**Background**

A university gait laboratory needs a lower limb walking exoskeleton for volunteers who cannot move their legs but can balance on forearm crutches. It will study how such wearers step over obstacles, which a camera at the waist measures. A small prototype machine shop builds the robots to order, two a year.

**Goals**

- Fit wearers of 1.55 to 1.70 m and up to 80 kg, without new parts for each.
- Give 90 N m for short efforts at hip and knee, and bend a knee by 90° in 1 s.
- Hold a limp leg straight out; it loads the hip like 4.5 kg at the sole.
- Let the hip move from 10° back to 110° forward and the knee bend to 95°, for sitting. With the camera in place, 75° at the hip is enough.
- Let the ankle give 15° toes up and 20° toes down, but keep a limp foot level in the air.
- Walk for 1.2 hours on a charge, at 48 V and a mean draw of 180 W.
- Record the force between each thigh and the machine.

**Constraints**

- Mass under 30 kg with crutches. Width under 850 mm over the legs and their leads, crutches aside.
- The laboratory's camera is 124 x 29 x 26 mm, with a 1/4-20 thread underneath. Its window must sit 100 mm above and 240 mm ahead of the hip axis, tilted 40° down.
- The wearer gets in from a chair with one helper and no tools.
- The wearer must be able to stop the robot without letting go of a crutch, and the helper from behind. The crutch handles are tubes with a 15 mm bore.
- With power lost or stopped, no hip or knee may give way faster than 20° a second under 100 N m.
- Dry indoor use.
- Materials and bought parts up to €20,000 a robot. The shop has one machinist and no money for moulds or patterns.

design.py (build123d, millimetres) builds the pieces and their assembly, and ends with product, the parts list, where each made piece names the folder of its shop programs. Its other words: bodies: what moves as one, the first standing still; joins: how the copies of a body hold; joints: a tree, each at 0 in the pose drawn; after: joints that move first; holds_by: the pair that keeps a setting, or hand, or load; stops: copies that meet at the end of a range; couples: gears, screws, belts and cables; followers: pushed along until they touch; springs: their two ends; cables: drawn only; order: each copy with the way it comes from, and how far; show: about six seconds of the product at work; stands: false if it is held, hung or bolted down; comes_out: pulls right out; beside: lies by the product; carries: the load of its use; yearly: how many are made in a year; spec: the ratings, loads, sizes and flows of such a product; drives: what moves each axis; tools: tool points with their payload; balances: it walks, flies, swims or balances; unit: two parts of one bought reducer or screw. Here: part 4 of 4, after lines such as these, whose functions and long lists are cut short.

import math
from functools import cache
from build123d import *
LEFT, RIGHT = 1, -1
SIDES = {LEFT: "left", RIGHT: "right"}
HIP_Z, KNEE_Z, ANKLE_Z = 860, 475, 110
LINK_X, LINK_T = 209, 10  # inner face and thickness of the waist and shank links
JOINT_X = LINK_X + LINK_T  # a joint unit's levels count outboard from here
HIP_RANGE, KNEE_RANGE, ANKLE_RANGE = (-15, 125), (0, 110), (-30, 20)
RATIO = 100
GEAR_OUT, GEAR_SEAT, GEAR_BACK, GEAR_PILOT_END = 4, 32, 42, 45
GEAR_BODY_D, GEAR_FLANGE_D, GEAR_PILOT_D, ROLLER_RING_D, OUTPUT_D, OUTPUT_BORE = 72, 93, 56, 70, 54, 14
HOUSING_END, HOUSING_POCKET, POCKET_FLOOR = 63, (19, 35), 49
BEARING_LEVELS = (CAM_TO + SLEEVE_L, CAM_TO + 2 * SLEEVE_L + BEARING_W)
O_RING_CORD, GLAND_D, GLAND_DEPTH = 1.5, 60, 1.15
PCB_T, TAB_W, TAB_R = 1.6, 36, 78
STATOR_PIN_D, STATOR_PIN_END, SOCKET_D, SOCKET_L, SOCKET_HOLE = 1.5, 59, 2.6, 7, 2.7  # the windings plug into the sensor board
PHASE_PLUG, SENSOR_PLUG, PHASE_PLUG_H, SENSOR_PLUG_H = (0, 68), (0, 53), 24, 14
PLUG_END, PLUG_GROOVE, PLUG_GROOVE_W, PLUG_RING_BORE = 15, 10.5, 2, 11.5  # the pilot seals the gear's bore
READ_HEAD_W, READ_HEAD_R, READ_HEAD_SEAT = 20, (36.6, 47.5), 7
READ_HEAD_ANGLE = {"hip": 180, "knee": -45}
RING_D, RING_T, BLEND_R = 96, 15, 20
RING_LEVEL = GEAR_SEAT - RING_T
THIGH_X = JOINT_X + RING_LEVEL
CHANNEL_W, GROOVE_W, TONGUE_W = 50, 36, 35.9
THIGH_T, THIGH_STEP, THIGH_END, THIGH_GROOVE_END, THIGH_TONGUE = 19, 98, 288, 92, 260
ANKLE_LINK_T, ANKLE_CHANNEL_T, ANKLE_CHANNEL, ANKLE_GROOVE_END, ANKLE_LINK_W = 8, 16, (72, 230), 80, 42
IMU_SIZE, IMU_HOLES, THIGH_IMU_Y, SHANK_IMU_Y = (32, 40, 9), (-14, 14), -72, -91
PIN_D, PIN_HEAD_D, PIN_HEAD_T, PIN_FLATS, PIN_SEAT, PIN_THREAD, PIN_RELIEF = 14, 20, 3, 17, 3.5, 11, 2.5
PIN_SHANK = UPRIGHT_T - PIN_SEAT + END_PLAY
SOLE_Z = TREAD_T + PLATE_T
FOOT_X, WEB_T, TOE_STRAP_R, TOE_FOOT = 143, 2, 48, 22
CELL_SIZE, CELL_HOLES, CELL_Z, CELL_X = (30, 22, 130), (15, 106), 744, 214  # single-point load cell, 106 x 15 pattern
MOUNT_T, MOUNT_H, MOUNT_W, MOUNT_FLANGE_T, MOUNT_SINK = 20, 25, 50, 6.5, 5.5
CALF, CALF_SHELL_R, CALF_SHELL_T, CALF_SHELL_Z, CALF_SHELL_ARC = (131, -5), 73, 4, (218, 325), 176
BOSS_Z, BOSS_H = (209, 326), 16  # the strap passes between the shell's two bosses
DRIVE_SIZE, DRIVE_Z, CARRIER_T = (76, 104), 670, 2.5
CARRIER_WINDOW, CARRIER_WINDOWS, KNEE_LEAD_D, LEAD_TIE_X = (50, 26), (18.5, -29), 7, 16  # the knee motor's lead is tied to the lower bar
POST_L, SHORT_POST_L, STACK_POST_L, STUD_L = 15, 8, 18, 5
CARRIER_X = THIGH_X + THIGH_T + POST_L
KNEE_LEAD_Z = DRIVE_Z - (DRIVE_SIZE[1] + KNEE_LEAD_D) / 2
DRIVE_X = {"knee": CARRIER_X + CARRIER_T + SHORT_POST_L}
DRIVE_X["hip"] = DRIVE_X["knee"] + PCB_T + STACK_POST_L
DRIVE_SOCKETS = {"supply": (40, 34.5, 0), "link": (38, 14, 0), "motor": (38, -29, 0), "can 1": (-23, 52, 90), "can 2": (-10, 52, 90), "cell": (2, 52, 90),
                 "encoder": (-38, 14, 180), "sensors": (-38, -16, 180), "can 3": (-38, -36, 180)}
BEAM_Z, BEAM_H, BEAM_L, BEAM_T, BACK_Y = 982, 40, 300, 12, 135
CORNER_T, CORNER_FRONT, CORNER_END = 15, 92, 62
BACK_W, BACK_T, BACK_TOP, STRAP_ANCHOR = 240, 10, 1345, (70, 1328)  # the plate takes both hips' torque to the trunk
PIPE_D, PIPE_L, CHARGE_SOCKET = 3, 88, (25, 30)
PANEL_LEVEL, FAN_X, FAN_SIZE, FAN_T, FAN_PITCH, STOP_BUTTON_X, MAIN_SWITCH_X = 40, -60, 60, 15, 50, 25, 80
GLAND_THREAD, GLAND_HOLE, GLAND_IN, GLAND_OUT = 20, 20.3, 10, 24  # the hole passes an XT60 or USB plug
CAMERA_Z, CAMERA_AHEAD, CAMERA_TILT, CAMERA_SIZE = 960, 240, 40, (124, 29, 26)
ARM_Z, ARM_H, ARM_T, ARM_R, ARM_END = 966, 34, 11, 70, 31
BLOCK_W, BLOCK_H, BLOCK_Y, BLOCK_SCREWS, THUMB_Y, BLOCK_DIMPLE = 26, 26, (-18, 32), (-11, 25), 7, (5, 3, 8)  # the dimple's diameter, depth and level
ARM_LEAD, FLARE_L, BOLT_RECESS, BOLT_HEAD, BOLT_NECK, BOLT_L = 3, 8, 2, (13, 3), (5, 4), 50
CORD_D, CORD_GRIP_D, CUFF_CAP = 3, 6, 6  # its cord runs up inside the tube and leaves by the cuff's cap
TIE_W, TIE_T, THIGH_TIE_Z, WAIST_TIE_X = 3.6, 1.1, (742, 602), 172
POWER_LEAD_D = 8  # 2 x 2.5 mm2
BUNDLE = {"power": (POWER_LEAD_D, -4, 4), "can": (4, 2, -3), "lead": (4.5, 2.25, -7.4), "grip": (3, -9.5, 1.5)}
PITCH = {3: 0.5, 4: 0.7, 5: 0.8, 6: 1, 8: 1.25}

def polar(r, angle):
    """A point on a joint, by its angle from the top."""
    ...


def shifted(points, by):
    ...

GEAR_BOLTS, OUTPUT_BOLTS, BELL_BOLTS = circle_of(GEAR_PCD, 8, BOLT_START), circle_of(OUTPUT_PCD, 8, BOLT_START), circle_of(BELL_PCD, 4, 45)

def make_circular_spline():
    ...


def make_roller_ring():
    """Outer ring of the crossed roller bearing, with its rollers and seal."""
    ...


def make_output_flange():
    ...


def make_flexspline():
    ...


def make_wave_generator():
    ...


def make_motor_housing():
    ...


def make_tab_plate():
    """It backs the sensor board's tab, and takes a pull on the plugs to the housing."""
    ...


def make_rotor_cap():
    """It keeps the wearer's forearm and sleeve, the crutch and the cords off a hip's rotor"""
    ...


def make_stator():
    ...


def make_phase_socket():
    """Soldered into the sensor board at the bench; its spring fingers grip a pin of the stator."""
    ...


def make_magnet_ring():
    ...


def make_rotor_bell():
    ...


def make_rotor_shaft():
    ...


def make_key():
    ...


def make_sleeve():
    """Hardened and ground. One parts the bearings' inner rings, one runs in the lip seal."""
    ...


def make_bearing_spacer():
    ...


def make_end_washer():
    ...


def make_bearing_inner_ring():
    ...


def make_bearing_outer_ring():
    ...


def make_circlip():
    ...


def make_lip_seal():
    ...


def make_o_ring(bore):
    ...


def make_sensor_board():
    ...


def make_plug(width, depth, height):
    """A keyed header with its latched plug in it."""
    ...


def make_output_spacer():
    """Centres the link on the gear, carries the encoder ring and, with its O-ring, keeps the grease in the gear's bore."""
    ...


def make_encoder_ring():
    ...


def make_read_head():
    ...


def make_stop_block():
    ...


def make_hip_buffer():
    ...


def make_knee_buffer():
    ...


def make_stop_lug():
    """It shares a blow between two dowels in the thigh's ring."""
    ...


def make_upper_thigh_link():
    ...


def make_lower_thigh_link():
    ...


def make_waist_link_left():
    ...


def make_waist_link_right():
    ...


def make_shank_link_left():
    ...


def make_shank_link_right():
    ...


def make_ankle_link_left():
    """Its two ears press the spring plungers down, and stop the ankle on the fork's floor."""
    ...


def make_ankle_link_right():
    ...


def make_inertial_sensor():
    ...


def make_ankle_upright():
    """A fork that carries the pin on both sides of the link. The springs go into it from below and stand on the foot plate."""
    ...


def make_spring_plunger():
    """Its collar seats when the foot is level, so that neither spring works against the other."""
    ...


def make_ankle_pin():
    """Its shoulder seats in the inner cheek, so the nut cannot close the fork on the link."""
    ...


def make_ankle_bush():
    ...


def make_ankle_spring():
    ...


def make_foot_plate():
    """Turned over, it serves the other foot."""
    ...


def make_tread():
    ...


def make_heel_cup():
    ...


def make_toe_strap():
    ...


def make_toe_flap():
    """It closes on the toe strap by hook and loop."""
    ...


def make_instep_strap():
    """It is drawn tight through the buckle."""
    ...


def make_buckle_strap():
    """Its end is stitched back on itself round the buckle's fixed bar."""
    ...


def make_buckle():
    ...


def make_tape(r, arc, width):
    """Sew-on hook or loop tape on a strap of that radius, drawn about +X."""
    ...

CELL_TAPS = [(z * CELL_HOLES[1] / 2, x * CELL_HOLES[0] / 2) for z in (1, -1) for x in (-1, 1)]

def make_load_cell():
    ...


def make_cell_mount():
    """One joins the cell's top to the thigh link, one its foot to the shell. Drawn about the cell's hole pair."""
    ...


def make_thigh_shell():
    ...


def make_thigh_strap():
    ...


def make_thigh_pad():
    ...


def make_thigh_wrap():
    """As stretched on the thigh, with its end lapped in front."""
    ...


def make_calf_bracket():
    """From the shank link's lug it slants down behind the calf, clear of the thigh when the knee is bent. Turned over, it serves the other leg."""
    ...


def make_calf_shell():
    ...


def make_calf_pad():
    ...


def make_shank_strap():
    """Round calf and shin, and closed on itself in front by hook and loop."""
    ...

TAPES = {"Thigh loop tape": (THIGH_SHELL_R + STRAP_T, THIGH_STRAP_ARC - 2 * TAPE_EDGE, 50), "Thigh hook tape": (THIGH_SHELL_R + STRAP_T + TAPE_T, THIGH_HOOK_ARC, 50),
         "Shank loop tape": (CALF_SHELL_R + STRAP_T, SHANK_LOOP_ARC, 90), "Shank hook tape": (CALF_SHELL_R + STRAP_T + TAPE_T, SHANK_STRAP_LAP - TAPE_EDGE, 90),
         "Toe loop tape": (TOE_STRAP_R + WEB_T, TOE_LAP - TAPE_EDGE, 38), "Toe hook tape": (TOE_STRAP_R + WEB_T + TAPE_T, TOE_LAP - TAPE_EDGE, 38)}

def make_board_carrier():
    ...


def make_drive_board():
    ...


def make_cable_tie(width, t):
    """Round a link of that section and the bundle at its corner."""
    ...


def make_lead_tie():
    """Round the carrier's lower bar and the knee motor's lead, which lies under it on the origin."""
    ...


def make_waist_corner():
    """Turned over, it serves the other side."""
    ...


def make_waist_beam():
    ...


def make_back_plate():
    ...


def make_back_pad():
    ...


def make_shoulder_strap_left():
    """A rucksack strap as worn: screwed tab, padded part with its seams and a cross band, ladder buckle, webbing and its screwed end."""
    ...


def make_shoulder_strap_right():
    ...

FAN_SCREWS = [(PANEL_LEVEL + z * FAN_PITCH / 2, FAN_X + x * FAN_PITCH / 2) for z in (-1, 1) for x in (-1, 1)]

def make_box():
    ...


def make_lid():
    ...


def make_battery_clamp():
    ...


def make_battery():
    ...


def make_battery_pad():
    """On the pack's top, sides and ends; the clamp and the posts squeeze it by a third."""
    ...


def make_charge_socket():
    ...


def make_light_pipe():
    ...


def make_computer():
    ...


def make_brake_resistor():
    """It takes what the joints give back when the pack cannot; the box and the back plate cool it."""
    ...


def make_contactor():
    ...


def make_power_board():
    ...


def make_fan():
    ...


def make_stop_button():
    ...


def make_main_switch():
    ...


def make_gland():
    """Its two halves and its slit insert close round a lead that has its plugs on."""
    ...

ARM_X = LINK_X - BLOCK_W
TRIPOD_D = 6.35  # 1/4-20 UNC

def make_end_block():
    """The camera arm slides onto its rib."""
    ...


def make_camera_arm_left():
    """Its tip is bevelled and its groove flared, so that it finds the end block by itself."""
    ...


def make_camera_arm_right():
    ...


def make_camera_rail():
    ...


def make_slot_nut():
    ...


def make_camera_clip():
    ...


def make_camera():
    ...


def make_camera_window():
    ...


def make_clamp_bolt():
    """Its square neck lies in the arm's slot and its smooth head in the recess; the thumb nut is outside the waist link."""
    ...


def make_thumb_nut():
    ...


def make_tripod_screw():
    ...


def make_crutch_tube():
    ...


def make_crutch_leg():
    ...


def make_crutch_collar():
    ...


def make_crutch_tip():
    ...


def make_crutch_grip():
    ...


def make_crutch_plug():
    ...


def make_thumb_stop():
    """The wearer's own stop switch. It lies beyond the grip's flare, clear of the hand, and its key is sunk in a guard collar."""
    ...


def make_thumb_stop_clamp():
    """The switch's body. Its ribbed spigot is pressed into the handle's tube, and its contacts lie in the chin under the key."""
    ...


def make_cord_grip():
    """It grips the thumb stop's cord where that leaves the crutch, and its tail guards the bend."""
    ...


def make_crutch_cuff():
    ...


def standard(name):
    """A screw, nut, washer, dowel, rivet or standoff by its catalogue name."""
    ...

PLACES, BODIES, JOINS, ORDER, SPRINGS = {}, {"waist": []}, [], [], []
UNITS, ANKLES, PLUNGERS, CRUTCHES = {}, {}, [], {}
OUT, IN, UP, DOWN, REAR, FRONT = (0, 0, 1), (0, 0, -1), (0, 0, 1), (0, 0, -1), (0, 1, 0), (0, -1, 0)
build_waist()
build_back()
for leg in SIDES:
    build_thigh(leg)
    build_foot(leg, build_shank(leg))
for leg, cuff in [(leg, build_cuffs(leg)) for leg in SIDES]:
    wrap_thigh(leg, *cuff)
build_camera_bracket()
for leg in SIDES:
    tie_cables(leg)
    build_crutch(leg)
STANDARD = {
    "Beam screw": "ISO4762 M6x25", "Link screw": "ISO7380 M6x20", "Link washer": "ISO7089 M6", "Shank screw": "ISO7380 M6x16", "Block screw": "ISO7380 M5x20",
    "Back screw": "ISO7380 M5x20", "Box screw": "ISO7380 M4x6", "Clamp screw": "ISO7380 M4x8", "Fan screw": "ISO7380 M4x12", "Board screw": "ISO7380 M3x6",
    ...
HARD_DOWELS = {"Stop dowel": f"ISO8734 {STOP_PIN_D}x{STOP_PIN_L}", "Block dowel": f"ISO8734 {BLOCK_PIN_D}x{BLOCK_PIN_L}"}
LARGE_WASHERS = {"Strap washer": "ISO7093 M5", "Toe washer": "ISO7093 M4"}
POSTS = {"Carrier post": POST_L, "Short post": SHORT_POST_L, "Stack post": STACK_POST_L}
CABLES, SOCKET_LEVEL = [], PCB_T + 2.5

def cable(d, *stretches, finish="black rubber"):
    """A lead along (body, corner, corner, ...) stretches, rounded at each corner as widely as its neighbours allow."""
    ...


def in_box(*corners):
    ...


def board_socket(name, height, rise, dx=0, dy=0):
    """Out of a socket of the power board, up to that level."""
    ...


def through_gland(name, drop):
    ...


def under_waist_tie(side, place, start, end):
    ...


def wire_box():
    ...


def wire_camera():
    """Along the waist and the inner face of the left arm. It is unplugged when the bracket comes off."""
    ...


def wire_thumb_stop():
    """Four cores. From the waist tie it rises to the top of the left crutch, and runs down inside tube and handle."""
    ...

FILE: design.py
def wire_leg(side):
    hand = SIDES[side]
    thigh, hip_x, knee_x = f"{hand} thigh", *(DRIVE_X[joint] + SOCKET_LEVEL for joint in ("hip", "knee"))
    gap, motor_x, (upper, lower) = (THIGH_X + THIGH_T + CARRIER_X) / 2, JOINT_X + HOUSING_END + PCB_T, THIGH_TIE_Z

    def leg(*corners):
        return [(side * x, y, z) for x, y, z in corners]

    def socket_of(joint, name, reach):
        """Toward a drive's socket from that far ahead of it. The power sockets face the rear on the left leg and the front on the right."""
        x, y, facing = DRIVE_SOCKETS[name]
        ahead = [Vector(x, y) + Vector(out, 0).rotate(Axis.Z, facing) for out in (reach, 0)]
        return [(DRIVE_X[joint] + SOCKET_LEVEL, side * p.X, DRIVE_Z + p.Y) for p in ahead]

    def under_tie(place, *heights):
        _, along, out = BUNDLE[place]
        return [(THIGH_X + THIGH_T + out, CHANNEL_W / 2 + along, z) for z in heights]

    def plug(joint, place, height, reach):
        z = HIP_Z - place[1] if joint == "hip" else KNEE_Z + place[1]
        return [(motor_x + height + out, 0, z) for out in (0, reach)]

    # Power and CAN hang in a loop behind the hip, long enough for its whole range.
    over_battery = {LEFT: [(-92, -50, 89)], RIGHT: [(86, -40, 86), (92, -95, 86)]}[side]
    cable(POWER_LEAD_D, ("waist", *in_box(*board_socket(f"power {hand}", 16, 89), *over_battery, *through_gland(f"power {hand}", 50)),
              *under_waist_tie(side, "power", 154, 268), *leg((268, 225, 870))),
          (thigh, *leg((262, 150, 775), (258, 70, 815), *under_tie("power", 790, upper, 706, 680), (gap, side * 86, 680), *socket_of("hip", "supply", 46))))
    over_battery = {LEFT: [(-58, 24, 78), (-56, -95, 79)], RIGHT: [(36, 20, 70), (36, -18, 78), (56, -60, 79), (56, -95, 79)]}[side]
    cable(4, ("waist", *in_box(*board_socket(f"can {hand}", 7, 74), *over_battery, *through_gland(f"can {hand}", 62)),
              *under_waist_tie(side, "can", 135, 260), *leg((260, 222, 866))),
          (thigh, *leg((254, 150, 770), (252, 72, 809), *under_tie("can", 784, upper, 680), (gap, 32, 636), (gap, -side * 72, 636), *socket_of("hip", "can 3", 34))))
    for drop, reach, finish in ((3, 34, "red plastic"), (-3, 27, "black rubber")):
        cable(3.2, (thigh, *leg(*[(x, y, z - drop) for x, y, z in (*socket_of("hip", "link", reach + 2)[::-1], *socket_of("knee", "supply", reach))])), finish=finish)
    cable(3, (thigh, *leg(*socket_of("hip", "can 1", 14)[::-1], *socket_of("knee", "can 1", 14))))
    # Motors
    cable(5, (thigh, *leg(*plug("hip", PHASE_PLUG, PHASE_PLUG_H, 20), (330, side * 20, 722), (322, side * 72, 690), *socket_of("hip", "motor", 34))))
    cable(3, (thigh, *leg(*plug("hip", SENSOR_PLUG, SENSOR_PLUG_H, 16), (314, -side * 30, 775), (316, -side * 54, 700), *socket_of("hip", "sensors", 16))))
    bar = CARRIER_X + CARRIER_T / 2  # the knee's lead is tied here; the left one lies closer in, clear of the crutch
    arc = {LEFT: [(344, -36, 590), (bar, -52, KNEE_LEAD_Z)], RIGHT: [(350, 30, 448), (322, 66, 424), (292, 72, 500), (bar, 60, KNEE_LEAD_Z)]}[side]
    tied = [(bar, side * LEAD_TIE_X, KNEE_LEAD_Z), (bar, side * 44, KNEE_LEAD_Z), (bar, side * 96, 584)]
    cable(KNEE_LEAD_D, (thigh, *leg(*plug("knee", PHASE_PLUG, PHASE_PLUG_H, 34), *arc, *tied, *socket_of("knee", "motor", 54))),
          finish="#3a3d42 plastic" if side == LEFT else "#d8dadc plastic")
    # The knee's leads have slack for the thigh's longest setting.
    cable(3, (thigh, *leg(*plug("knee", SENSOR_PLUG, SENSOR_PLUG_H, 16), (312, -side * 62, 540), (knee_x + 8, -side * 104, 600), *socket_of("knee", "sensors", 52))))
    # Sensors
    head_x = JOINT_X + RING_LEVEL / 2
    head_z = HIP_Z - sum(READ_HEAD_R) / 2
    cable(3, (thigh, *leg((head_x, READ_HEAD_W / 2, head_z), (head_x, 46, head_z), (236, 46, 790), *under_tie("lead", 768, upper, 722), (246, 42, 690), (gap, 36, 669),
                          (gap, -side * 62, 669), *socket_of("hip", "encoder", 24))))
    hanging = {LEFT: [(230, -34, 590), (234, -112, 630), (240, -84, 690)], RIGHT: [(210, -30, 585), (208, 0, 630), (214, 100, 640), (222, 84, 690)]}[side]
    cable(6, (thigh, *leg(*[(head_x, y, KNEE_Z + z) for y, z in (polar(READ_HEAD_R[1] + out, READ_HEAD_ANGLE["knee"]) for out in (0, 14))], *hanging,
                          *socket_of("knee", "encoder", 46))))
    imu_x, imu_z = THIGH_X + RING_T + 6.5, HIP_Z + THIGH_IMU_Y - IMU_SIZE[1] / 2
    cable(3, (thigh, *leg((imu_x, 0, imu_z), (imu_x, 0, imu_z - 14), *socket_of("knee", "can 2", 18))))
    imu_x, imu_z = JOINT_X + IMU_SIZE[2] / 2, KNEE_Z + SHANK_IMU_Y
    cable(3, (f"{hand} shank", *leg((imu_x, IMU_SIZE[0] / 2, imu_z), (imu_x, 50, imu_z), (242, 105, 435))),
          (thigh, *leg((247, 92, 530), *under_tie("lead", 570, lower, 612), (gap, 34, 626), (gap, -side * 58, 626), *socket_of("knee", "can 3", 20))))
    cell_y, cell_z = -(MOUNT_T + CELL_SIZE[1]) / 2, CELL_Z - CELL_SIZE[2] / 2
    cable(2, (thigh, *leg((CELL_X, cell_y, cell_z), (CELL_X, cell_y, cell_z - 18), (246, -44, 655), (256, -44, 700), (286, -32, 762), *socket_of("hip", "cell", 34))),
          finish="red plastic" if side == LEFT else "black rubber")


wire_box()
wire_camera()
wire_thumb_stop()
for leg in SIDES:
    wire_leg(leg)


def placed(piece, shape=None):
    shape = shape or standard({**STANDARD, **HARD_DOWELS, **LARGE_WASHERS}.get(piece) or f"standoff M3x{POSTS[piece]}")
    return [at * shape for at in PLACES[piece]]


if __name__ == "__main__":
    assembly = Compound(children=[
        *placed("Waist beam", make_waist_beam()),  # Waist beam
        *placed("Waist corner", make_waist_corner()),  # Waist corner
        *placed("Waist link left", make_waist_link_left()),  # Waist link left
        *placed("End block", make_end_block()),  # End block
        *placed("Stop block", make_stop_block()),  # Stop block
        *placed("Hip buffer", make_hip_buffer()),  # Hip buffer
        *placed("Knee buffer", make_knee_buffer()),  # Knee buffer
        *placed("Stop lug", make_stop_lug()),  # Stop lug
        *placed("Waist link right", make_waist_link_right()),  # Waist link right
        *placed("Back plate", make_back_plate()),  # Back plate
        *placed("Box", make_box()),  # Box
        *placed("Brake resistor", make_brake_resistor()),  # Brake resistor
        *placed("Gland", make_gland()),  # Gland
        *placed("Gland nut", standard("nut M20")),  # Gland nut
        *placed("Charge socket", make_charge_socket()),  # Charge socket
        *placed("Stop button", make_stop_button()),  # Stop button
        *placed("Stop button nut", standard("nut M22")),  # Stop button nut
        *placed("Main switch", make_main_switch()),  # Main switch
        *placed("Fan", make_fan()),  # Fan
        *placed("Battery", make_battery()),  # Battery
        *placed("Battery pad", make_battery_pad()),  # Battery pad
        *placed("Battery clamp", make_battery_clamp()),  # Battery clamp
        *placed("Computer", make_computer()),  # Computer
        *placed("Contactor", make_contactor()),  # Contactor
        *placed("Power board", make_power_board()),  # Power board
        *placed("Lid", make_lid()),  # Lid
        *placed("Light pipe", make_light_pipe()),  # Light pipe
        *placed("Back pad", make_back_pad()),  # Back pad
        *placed("Shoulder strap left", make_shoulder_strap_left()),  # Shoulder strap left
        *placed("Shoulder strap right", make_shoulder_strap_right()),  # Shoulder strap right
        *placed("Upper thigh link", make_upper_thigh_link()),  # Upper thigh link
        *placed("Cell mount", make_cell_mount()),  # Cell mount
        *placed("Inertial sensor", make_inertial_sensor()),  # Inertial sensor
        *placed("Circular spline", make_circular_spline()),  # Circular spline
        *placed("Roller ring", make_roller_ring()),  # Roller ring
        *placed("Output flange", make_output_flange()),  # Output flange
        *placed("Flexspline", make_flexspline()),  # Flexspline
        *placed("Wave generator", make_wave_generator()),  # Wave generator
        *placed("O-ring", make_o_ring(GEAR_PILOT_D)),  # O-ring
        *placed("Motor housing", make_motor_housing()),  # Motor housing
        *placed("Bearing outer ring", make_bearing_outer_ring()),  # Bearing outer ring
        *placed("Bearing inner ring", make_bearing_inner_ring()),  # Bearing inner ring
        *placed("Bearing spacer", make_bearing_spacer()),  # Bearing spacer
        *placed("Sleeve", make_sleeve()),  # Sleeve
        *placed("Circlip", make_circlip()),  # Circlip
        *placed("Lip seal", make_lip_seal()),  # Lip seal
        *placed("Tab plate", make_tab_plate()),  # Tab plate
        *placed("Rotor cap", make_rotor_cap()),  # Rotor cap
        *placed("Sensor board", make_sensor_board()),  # Sensor board
        *placed("Phase plug", make_plug(19, 10, PHASE_PLUG_H)),  # Phase plug
        *placed("Sensor plug", make_plug(22, 9, SENSOR_PLUG_H)),  # Sensor plug
        *placed("Phase socket", make_phase_socket()),  # Phase socket
        *placed("Stator", make_stator()),  # Stator
        *placed("Rotor bell", make_rotor_bell()),  # Rotor bell
        *placed("Magnet ring", make_magnet_ring()),  # Magnet ring
        *placed("Rotor shaft", make_rotor_shaft()),  # Rotor shaft
        *placed("Key", make_key()),  # Key
        *placed("End washer", make_end_washer()),  # End washer
        *placed("Output spacer", make_output_spacer()),  # Output spacer
        *placed("Encoder ring", make_encoder_ring()),  # Encoder ring
        *placed("Bore O-ring", make_o_ring(PLUG_RING_BORE)),  # Bore O-ring
        *placed("Read head", make_read_head()),  # Read head
        *placed("Lower thigh link", make_lower_thigh_link()),  # Lower thigh link
        *placed("Load cell", make_load_cell()),  # Load cell
        *placed("Board carrier", make_board_carrier()),  # Board carrier
        *placed("Drive board", make_drive_board()),  # Drive board
        *placed("Shank link left", make_shank_link_left()),  # Shank link left
        *placed("Ankle link left", make_ankle_link_left()),  # Ankle link left
        *placed("Ankle bush", make_ankle_bush()),  # Ankle bush
        *placed("Calf bracket", make_calf_bracket()),  # Calf bracket
        *placed("Ankle upright", make_ankle_upright()),  # Ankle upright
        *placed("Spring plunger", make_spring_plunger()),  # Spring plunger
        *placed("Ankle spring", make_ankle_spring()),  # Ankle spring
        *placed("Foot plate", make_foot_plate()),  # Foot plate
        *placed("Instep strap", make_instep_strap()),  # Instep strap
        *placed("Buckle strap", make_buckle_strap()),  # Buckle strap
        *placed("Buckle", make_buckle()),  # Buckle
        *placed("Toe strap", make_toe_strap()),  # Toe strap
        *placed("Toe flap", make_toe_flap()),  # Toe flap
        *placed("Tread", make_tread()),  # Tread
        *placed("Ankle pin", make_ankle_pin()),  # Ankle pin
        *placed("Heel cup", make_heel_cup()),  # Heel cup
        *placed("Shank link right", make_shank_link_right()),  # Shank link right
        *placed("Ankle link right", make_ankle_link_right()),  # Ankle link right
        *placed("Thigh shell", make_thigh_shell()),  # Thigh shell
        *placed("Thigh pad", make_thigh_pad()),  # Thigh pad
        *placed("Calf shell", make_calf_shell()),  # Calf shell
        *placed("Shank strap", make_shank_strap()),  # Shank strap
        *placed("Calf pad", make_calf_pad()),  # Calf pad
        *placed("Thigh strap", make_thigh_strap()),  # Thigh strap
        *placed("Thigh wrap", make_thigh_wrap()),  # Thigh wrap
        *placed("Thigh loop tape", make_tape(*TAPES["Thigh loop tape"])),  # Thigh loop tape
        *placed("Thigh hook tape", make_tape(*TAPES["Thigh hook tape"])),  # Thigh hook tape
        *placed("Shank loop tape", make_tape(*TAPES["Shank loop tape"])),  # Shank loop tape
        *placed("Shank hook tape", make_tape(*TAPES["Shank hook tape"])),  # Shank hook tape
        *placed("Toe loop tape", make_tape(*TAPES["Toe loop tape"])),  # Toe loop tape
        *placed("Toe hook tape", make_tape(*TAPES["Toe hook tape"])),  # Toe hook tape
        *placed("Camera rail", make_camera_rail()),  # Camera rail
        *placed("Slot nut", make_slot_nut()),  # Slot nut
        *placed("Camera arm left", make_camera_arm_left()),  # Camera arm left
        *placed("Camera arm right", make_camera_arm_right()),  # Camera arm right
        *placed("Camera clip", make_camera_clip()),  # Camera clip
        *placed("Camera", make_camera()),  # Camera
        *placed("Camera window", make_camera_window()),  # Camera window
        *placed("Tripod screw", make_tripod_screw()),  # Tripod screw
        *placed("Clamp bolt", make_clamp_bolt()),  # Clamp bolt
        *placed("Thumb nut", make_thumb_nut()),  # Thumb nut
        *placed("Thigh tie", make_cable_tie(CHANNEL_W, THIGH_T)),  # Thigh tie
        *placed("Waist tie", make_cable_tie(BEAM_H, CORNER_T)),  # Waist tie
        *placed("Lead tie", make_lead_tie()),  # Lead tie
        *placed("Crutch grip", make_crutch_grip()),  # Crutch grip
        *placed("Crutch tube", make_crutch_tube()),  # Crutch tube
        *placed("Crutch leg", make_crutch_leg()),  # Crutch leg
        *placed("Crutch collar", make_crutch_collar()),  # Crutch collar
        *placed("Crutch tip", make_crutch_tip()),  # Crutch tip
        *placed("Crutch cuff", make_crutch_cuff()),  # Crutch cuff
        *placed("Crutch plug", make_crutch_plug()),  # Crutch plug
        *placed("Cord grip", make_cord_grip()),  # Cord grip

        *placed("Thumb stop", make_thumb_stop()),  # Thumb stop
        *placed("Thumb stop clamp", make_thumb_stop_clamp()),  # Thumb stop clamp
        *placed("Beam screw"),  # Beam screw
        *placed("Link screw"),  # Link screw
        *placed("Block screw"),  # Block screw
        *placed("Stop screw"),  # Stop screw
        *placed("Back screw"),  # Back screw
        *placed("Clinch nut"),  # Clinch nut
        *placed("Box screw"),  # Box screw
        *placed("Panel nut"),  # Panel nut
        *placed("Socket nut"),  # Socket nut
        *placed("Fan screw"),  # Fan screw
        *placed("Stack post"),  # Stack post
        *placed("Clamp screw"),  # Clamp screw
        *placed("Short post"),  # Short post
        *placed("Board screw"),  # Board screw
        *placed("Strap washer"),  # Strap washer
        *placed("Strap screw"),  # Strap screw
        *placed("Mount screw"),  # Mount screw
        *placed("Sensor screw"),  # Sensor screw
        *placed("Stop dowel"),  # Stop dowel
        *placed("Bell screw"),  # Bell screw
        *placed("Tab screw"),  # Tab screw
        *placed("Gear screw"),  # Gear screw
        *placed("End screw"),  # End screw
        *placed("Clocking dowel"),  # Clocking dowel
        *placed("Read head screw"),  # Read head screw
        *placed("Link washer"),  # Link washer
        *placed("Cell screw"),  # Cell screw
        *placed("Carrier post"),  # Carrier post
        *placed("Post nut"),  # Post nut
        *placed("Output screw"),  # Output screw
        *placed("Shank screw"),  # Shank screw
        *placed("Bracket screw"),  # Bracket screw
        *placed("Toe washer"),  # Toe washer
        *placed("Ankle washer"),  # Ankle washer
        *placed("Ankle nut"),  # Ankle nut
        *placed("Block dowel"),  # Block dowel
        *placed("Heel screw"),  # Heel screw
        *placed("Shell screw"),  # Shell screw
        *placed("Calf screw"),  # Calf screw
        *placed("Strap rivet"),  # Strap rivet
    ])


def thread(d, z0, z1, at=(0, 0), male=False, pitch=None):
    return {"male": male, "d": d, "pitch": pitch or PITCH[d], "from": [*at, z0], "to": [*at, z1]}


def made(material, finish, *pieces, **words):
    return {piece: {"folder": piece.lower().replace(" ", "_"), "material": material, "finish": finish, **words} for piece in pieces}


def bought(name, material, finish, grams, **words):
    return {"bought": name, "material": material, "finish": finish, "grams": grams, **words}


GEAR = f"housed strain wave gear reducer, size 20, {RATIO}:1, 52 N m rated, 107 N m peak"
MOTOR = "frameless flat outer-rotor brushless motor 48 V 220 W, 0.7 N m at 2970 rpm, 1.35 N m peak, 0.6 ohm and 0.8 mH between phases, with pin terminals"
CAMERA, CRUTCH = "stereo depth camera 124 x 29 x 26, USB 5 V 3.5 W", "telescopic forearm crutch, 22 and 19 tubes"
THUMB_SWITCH = "bar-end thumb stop switch with guard collar, latching, two normally closed contacts, 24 V 1 A"
BLACK, SILVER = "#1c1d20 anodised", "aluminium"

product = {
    "name": "Lower limb walking exoskeleton",
    "yearly": 2,
    "pieces": {
        **made("aluminium 6061-T6", BLACK, "Waist link left", "Waist link right", "Waist corner", "Waist beam", "Back plate", "Upper thigh link",
               "Shank link left", "Shank link right", "Ankle link left", "Ankle link right", "Ankle upright", "Foot plate", "Output spacer",
               "Stop lug"),
        **made("aluminium 7075-T6", BLACK, "Lower thigh link"),
        **made("aluminium 6061-T6", SILVER, "Motor housing", "Rotor bell", "Bearing spacer", "Cell mount", "End block", "Calf bracket", "Tab plate"),
        **made("aluminium 6063-T6", SILVER, "Camera rail"),
        **made("aluminium 5052-H32", SILVER, "Board carrier", "Battery clamp"),
        **made("aluminium 5052-H32", BLACK, "Box", "Lid"),
        **made("stainless steel 303", "stainless steel", "Rotor shaft", "End washer", "Stop block"),
        **made("stainless steel 420", "stainless steel", "Sleeve"),
        **made("stainless steel 303", "stainless steel", "Ankle pin", threads=[thread(8, -PIN_SHANK - PIN_RELIEF, -PIN_SHANK - PIN_THREAD, male=True)]),
        **made("phosphor bronze", "bronze", "Ankle bush", "Spring plunger"),
        **made("spring steel", "blackened steel", "Ankle spring"),
        **made("FR4", "green plastic", "Sensor board", "Drive board", "Power board"),
        **made("PA12", "white plastic", "Camera arm left", "Camera arm right", "Camera clip"),
        **made("PA12", "#e4e0c4 plastic", "Thigh shell", "Calf shell"),
        **made("PA12", "#c4c7ca plastic", "Rotor cap"),
        **made("PA12", "#8a8c92 plastic", "Hip buffer", "Knee buffer"),
        **made("PETG", "black plastic", "Heel cup"),
        **made("rubber", "black rubber", "Tread"),
        **made("foam", "#2a2a2c plastic", "Back pad", "Thigh pad", "Battery pad"),
        **made("foam", "#c9cdd0 plastic", "Calf pad"),
        **made("fabric", "black fabric", "Thigh strap", "Shank strap", "Instep strap", "Buckle strap"),
        **made("fabric", "white fabric", "Toe strap", "Toe flap"),
        "Circular spline": bought(GEAR, "steel", "steel", 440),
        "Roller ring": bought(GEAR, "steel", "steel", 160),
        "Output flange": bought(GEAR, "steel", "steel", 190, threads=[thread(6, GEAR_OUT, GEAR_OUT + 11, at) for at in OUTPUT_BOLTS]),
        "Flexspline": bought(GEAR, "steel", "steel", 50),
        "Wave generator": bought(GEAR, "steel", "steel", 140),
        "Stator": bought(MOTOR, "electrical steel", "copper", 270),
        "Magnet ring": bought(MOTOR, "steel", "steel", 72),
        "Bearing outer ring": {"bought": "BEARING 6900"},
        "Bearing inner ring": {"bought": "BEARING 6900"},
        "Circlip": bought("circlip DIN 472 22 x 1", "spring steel", "blackened steel", 1, flexible=True),
        "Lip seal": bought("radial shaft seal 12 x 22 x 4", "rubber NBR", "black rubber", 2),
        "O-ring": {"bought": f"ORING {GEAR_PILOT_D}x{O_RING_CORD}"},
        "Bore O-ring": {"bought": f"ORING {PLUG_RING_BORE}x{O_RING_CORD}"},
        "Key": bought("parallel key DIN 6885 A 3 x 3 x 14", "steel C45", "steel", 1),
        "Phase plug": bought("latched power connector, 4 poles, 4.2 pitch, 13 A", "PA6", "white plastic", 6),
        "Phase socket": bought(f"solder-in spring socket for a {STATOR_PIN_D} pin, 15 A", "brass", "brass", 0.2),
        "Sensor plug": bought("latched signal connector, 8 poles, 2.54 pitch", "PBT-GF30", "black plastic", 3),
        "Encoder ring": bought("magnetic scale ring 72 x 64 for an absolute encoder", "steel", "black plastic", 20),
        "Read head": bought("absolute encoder read head, 16 bit, SSI, 3.3 V", "PBT-GF30", "black plastic", 6),
        "Inertial sensor": bought("inertial sensor module, CAN with a switchable 120 ohm terminator, 12 V", "ABS", "white plastic", 14),
        "Load cell": bought("single-point load cell 130 x 30 x 22, 150 kg", "aluminium", "#dcdcd8 paint", 190,
                            threads=[{**thread(6, 0, 0), "from": [x, CELL_SIZE[1] / 2, z], "to": [x, -CELL_SIZE[1] / 2, z]} for z, x in CELL_TAPS]),
        "Thigh tie": bought("cable tie 200 x 3.6", "PA6", "black plastic", 0.8, flexible=True),
        "Waist tie": bought("cable tie 150 x 3.6", "PA6", "black plastic", 0.6, flexible=True),
        "Lead tie": bought("cable tie 100 x 3.6", "PA6", "black plastic", 0.4, flexible=True),
        "Thigh wrap": bought("elastic hook-and-loop thigh wrap, 75 wide", "fabric", "black fabric", 45),
        **{piece: bought(f"sew-on {piece.split()[1]} tape, {width} wide, cut to {math.radians(arc) * r:.0f}", "fabric", "white fabric" if "Toe" in piece else "black fabric",
                         round(math.radians(arc) * r * width * 0.00035, 1)) for piece, (r, arc, width) in TAPES.items()},
        "Buckle": bought("ladder buckle for 15 webbing", "POM", "black plastic", 2),
        "Shoulder strap left": bought("padded rucksack strap with ladder buckle, left", "fabric", "black fabric", 110),
        "Shoulder strap right": bought("padded rucksack strap with ladder buckle, right", "fabric", "black fabric", 110),
        "Battery": bought("lithium-ion battery pack 48 V 280 Wh 45 A, 2 x 13 power cells 18650, with protection board, fuse, thermistor and fused charge port", "PVC", "blue plastic", 1550),
        "Charge socket": {"bought": "JACK 5.5x2.1"},
        "Light pipe": bought(f"panel light pipe {PIPE_D} x {PIPE_L}", "PC", "clear", 0.6),
        "Computer": bought("embedded vision computer 12 V 25 W", "aluminium", "dark grey paint", 380),
        "Contactor": bought("DC contactor 60 V 50 A, coil 12 V 2 W", "PBT-GF30", "black plastic", 130),
        "Brake resistor": bought("aluminium-housed brake resistor 4.7 ohm 50 W with thermal cut-out", "aluminium", "brass", 32),
        "Thumb stop": bought(THUMB_SWITCH, "PA6", "black plastic", 5),
        "Thumb stop clamp": bought(THUMB_SWITCH, "PA6", "#c4c7ca plastic", 16),
        "Cord grip": bought(f"snap-in cord grip grommet with bend guard, for a {CORD_D} mm cord", "TPE", "black rubber", 0.6),
        "Fan": bought("fan 60 x 15, 12 V 1.5 W, with threaded inserts", "PBT-GF30", "black plastic", 35,
                      threads=[thread(4, 0, FAN_T, at) for at in shifted(FAN_SCREWS, (-PANEL_LEVEL, -FAN_X))]),
        "Stop button": bought("emergency stop button 22 mm, latching, two normally closed contacts, 24 V 3 A", "PA6", "red plastic", 40, threads=[thread(22, 0, -12, male=True, pitch=1)]),
        "Stop button nut": bought("panel nut M22 x 1", "PA6", "black plastic", 3, threads=[thread(22, 0, 6, pitch=1)]),
        "Main switch": bought("toggle switch 60 V DC 30 A", "PA6", "black plastic", 35, threads=[thread(12, 0, 11, male=True, pitch=1.5)]),
        "Gland": bought("split cable gland M20 x 1.5 with a slit reducing insert to suit its cable, 3 to 8 mm", "PA6", "black plastic", 12, threads=[thread(GLAND_THREAD, 0, -GLAND_IN, male=True, pitch=1.5)]),
        "Gland nut": bought("split lock nut M20 x 1.5", "PA6", "black plastic", 2, threads=[thread(GLAND_THREAD, 0, 6, pitch=1.5)]),
        "Camera": bought(CAMERA, "aluminium", "#e6e6e6 paint", 105,
                         threads=[{**thread(TRIPOD_D, 0, 0, pitch=1.27), "from": [0, -CAMERA_SIZE[1] / 2, -CAMERA_SIZE[2] / 2], "to": [0, 8 - CAMERA_SIZE[1] / 2, -CAMERA_SIZE[2] / 2]}]),
        "Camera window": bought(CAMERA, "glass", "black plastic", 10),
        "Tripod screw": bought("button head screw 1/4-20 UNC x 1/2", "steel", "steel", 4, threads=[thread(TRIPOD_D, 0, -12, male=True, pitch=1.27)]),
        "Clamp bolt": bought(f"cup head square neck bolt DIN 603 M5 x {BOLT_L}", "steel", "blackened steel", 11, threads=[thread(5, 16 - BOLT_L, -BOLT_L, male=True)]),
        "Thumb nut": bought("low knurled thumb nut M5, 20 across", "steel", "blackened steel", 10, threads=[thread(5, 0, 5)]),
        "Slot nut": bought("T-slot nut M5 for slot 6", "steel", "zinc steel", 2, threads=[thread(5, 9.4, 4.8)]),
        "Crutch tube": bought(CRUTCH, "aluminium", SILVER, 220),
        "Crutch leg": bought(CRUTCH, "aluminium", SILVER, 100),
        "Crutch collar": bought(CRUTCH, "PP", "#8d9aa8 plastic", 8),
        "Crutch tip": bought(CRUTCH, "rubber", "#6d6c5c plastic", 55),
        "Crutch grip": bought(CRUTCH, "TPE", "#6d6c62 plastic", 70),
        "Crutch plug": bought(CRUTCH, "PP", "#4a4a44 plastic", 2),
        "Crutch cuff": bought(CRUTCH, "PP", "#9fa6ab plastic", 50),
        **{piece: bought(f"hexagon standoff M3 x {length}, male and female", "brass", "brass", round(0.17 * length + 0.2, 1),
                         threads=[thread(3, 0, -STUD_L, male=True), thread(3, length, length - 6)]) for piece, length in POSTS.items()},
        **{piece: bought(f"hardened dowel pin {name}, m6, 60 HRC", "bearing steel 100Cr6", "steel", round(standard(name).volume * 0.00785, 1)) for piece, name in HARD_DOWELS.items()},
        **{piece: bought(f"large washer {name}", "steel", "zinc steel", round(standard(name).volume * 0.00785, 1)) for piece, name in LARGE_WASHERS.items()},
        **{piece: {"bought": name, **({"finish": "blackened steel"} if name.startswith(("ISO4762", "ISO7380")) else {})} for piece, name in STANDARD.items()},
    },
    "bodies": BODIES,
    "joins": JOINS,
    "joints": [
        *[joint for side, hand in SIDES.items() for joint in (
            {"name": f"{hand} hip", "type": "hinge", "on": "waist", "moves": f"{hand} thigh", "at": UNITS[side, "hip"]["at"], "axis": [-1, 0, 0], "range": HIP_RANGE,
             "after": {"camera bracket": BLOCK_Y[1] - BLOCK_Y[0]}},  # for the whole range the bracket comes right off; left on, it meets the thigh past 90
            {"name": f"{hand} knee", "type": "hinge", "on": f"{hand} thigh", "moves": f"{hand} shank", "at": UNITS[side, "knee"]["at"], "axis": [1, 0, 0], "range": KNEE_RANGE},
            {"name": f"{hand} ankle", "type": "hinge", "on": f"{hand} shank", "moves": f"{hand} foot", "at": [side * (LINK_X + ANKLE_LINK_T / 2), 0, ANKLE_Z],
             "axis": [-1, 0, 0], "range": ANKLE_RANGE})],
        *[{"name": p["name"], "type": "slide", "on": p["on"], "moves": p["name"], "at": p["at"], "axis": DOWN, "range": [0, p["stroke"]]} for p in PLUNGERS],
        *[{"name": unit["rotor"], "type": "hinge", "on": f"{SIDES[side]} thigh", "moves": unit["rotor"], "at": unit["at"] + Vector(side * BEARING_LEVELS[1], 0, 0),
           "axis": [1, 0, 0]} for (side, _), unit in UNITS.items()],
        # The bracket is pulled off to let the wearer in and to sit down; while its camera is plugged in, the controller keeps the hips under 85 degrees.
        {"name": "camera bracket", "type": "slide", "on": "waist", "moves": "camera bracket", "at": [ARM_X, THUMB_Y, ARM_Z], "axis": FRONT,
         "range": [0, BLOCK_Y[1] - BLOCK_Y[0]], "comes_out": True, "holds_by": ["Clamp bolt-1", "Camera arm left-1"]},
    ],
    "stops": [{"joint": f"{hand} ankle", "at": end, "between": ANKLES[side]} for side, hand in SIDES.items() for end in ANKLE_RANGE],
    "followers": [{"joint": p["name"], "between": [p["copy"], p["link"]], "toward": -1} for p in PLUNGERS],
    "couples": [{"follows": unit["rotor"], "drive": unit["name"], "ratio": -RATIO, "between": unit["mesh"], "unit": True} for unit in UNITS.values()],
    # 0.7 N m (1.35 at peak) through 100:1 at 67% efficiency; 2970 rpm. Each drive slows over the last 10 degrees of its range.
    "drives": [{"joint": unit["name"], "by": unit["motor"], "rated": 47, "peak": 90, "speed": 178, "brake": False} for unit in UNITS.values()],
    # The wearer's limp leg hangs in the cuffs and foot straps; it weighs on the hip like 4.5 kg at the sole
    "tools": [{"on": f"Foot plate-{1 + (side == RIGHT)}", "at": [side * FOOT_X, 0, SOLE_Z], "payload_kg": 4.5} for side in SIDES],
    "carries": [{"on": ["Foot plate-1", "Foot plate-2"], "newtons": 800}],  # an 80 kg wearer
    "springs": SPRINGS,
    # Rails
    #   48 V, 45 A: battery, contactor, then a 20 A fuse to each leg, whose two drives take 11 A, and 21 A at peak. Above 56.5 V a chopper loads the bus with the brake resistor.
    #     Each leg: XT60 plugs (30 A) and 2 x 2.5 mm2 to the hip drive; from there a 12 A fuse, an XT30 (15 A) and two 1.5 mm2 wires to the knee drive.
    #     Each bridge has a 12 A fuse of its own, and each CAN lead's ground a 0.3 A PTC.
    #   48 V, 3 A: battery, fuse and main switch, for the 12 V converter and for the precharge, which goes through a diode and a PTC.
    #   54.6 V, 2 A: from an outside charger through the charge socket to the pack's own charge port.
    #   12 V, 5 A: from the power board's converter: computer 2.1 A, coil 0.17 A, fan 0.13 A, and 0.12 A down each CAN lead.
    #   12 V, 0.5 A: on each drive, from the bus, for its gate drivers.  3.3 V, 0.5 A: on each drive, for controller and sensors.  5 V, 0.7 A: USB.
    # Each joint has a drive board of its own, the outer one for the hip and the inner one for the knee
    #   Motor, 5.5 A and 10.4 A at peak: bridge, screw-locked "motor" socket, 3 x 1 mm2 lead, latched phase plug, phase sockets, stator pins.
    #   There is no friction brake. Without RUN, the bus or the controller's word, three transistors short the phases (16 A at most):
    #   under 100 N m the joint then sinks at 15 degrees a second.
    #   Hall sensors, motor encoder and thermistor: "sensors" socket, 8-core lead, sensor plug.  Joint encoder: "encoder" socket, SSI lead, read head.
    #   Load cell: the hip drive's "cell" socket.  Inertial sensors: the knee drive's CAN sockets; those on the shanks end the bus, and only their terminators are on.
    # Power board
    #   The helper's stop button ("stop") and the wearer's thumb stop ("grip") are in series, in two channels. One feeds RUN, which the contactor's coil and the
    #   precharge need; the other carries the coil's return. A diode and a resistor pass RUN on to the CAN leads' fifth core, without which each drive
    #   shuts its bridge off and brakes. The logic stays on.
    #   Fan: "fan" socket.  Computer: "computer" and "serial" sockets; the camera hangs on its USB port.  A light pipe brings the lamp to the lid.
    "cables": CABLES,
    "order": ORDER,
    "balances": True,  # it walks, but its wearer keeps the balance
    "stands": False,
    "beside": [part for parts in CRUTCHES.values() for part in parts],
    "show": [
        {"move": {"left hip": 35, "left knee": 75}, "seconds": 0.8},
        {"move": {"left hip": 75, "left knee": 95}, "seconds": 0.8},
        {"move": {"left hip": 32, "left knee": 12, "left ankle": -20, "right hip": -12, "right knee": 5, "right ankle": 17}, "seconds": 1},
        {"move": {"left hip": 0, "left knee": 0, "left ankle": 0, "right hip": 20, "right knee": 100, "right ankle": 0}, "seconds": 1},
        {"move": {"right hip": 75, "right knee": 95}, "seconds": 0.8},
        {"move": {"right hip": 32, "right knee": 12, "right ankle": -20, "left hip": -12, "left knee": 5, "left ankle": 17}, "seconds": 1},
        {"move": {"right hip": 0, "right knee": 0, "right ankle": 0, "left hip": 0, "left knee": 0, "left ankle": 0}, "seconds": 0.8},
    ],
    "spec": {
        "grams": 23000,
        "volts": 48, "watts": 180, "run_hours": 1.2,  # the mean draw in walking
        "loads": [*[{"joint": unit["name"], "newton_metres": 90} for unit in UNITS.values()],
                  # What that torque puts on a calf cuff, and both hips' on the trunk
                  {"on": "Calf shell-1", "newtons": 434, "way": REAR, "at": [CALF[0], CALF[1] + CALF_SHELL_R - CALF_SHELL_T, sum(BOSS_Z) / 2]},
                  {"on": "Back plate-1", "newtons": 385, "way": FRONT, "at": [0, BACK_Y, STRAP_ANCHOR[1]]}],
    },
}
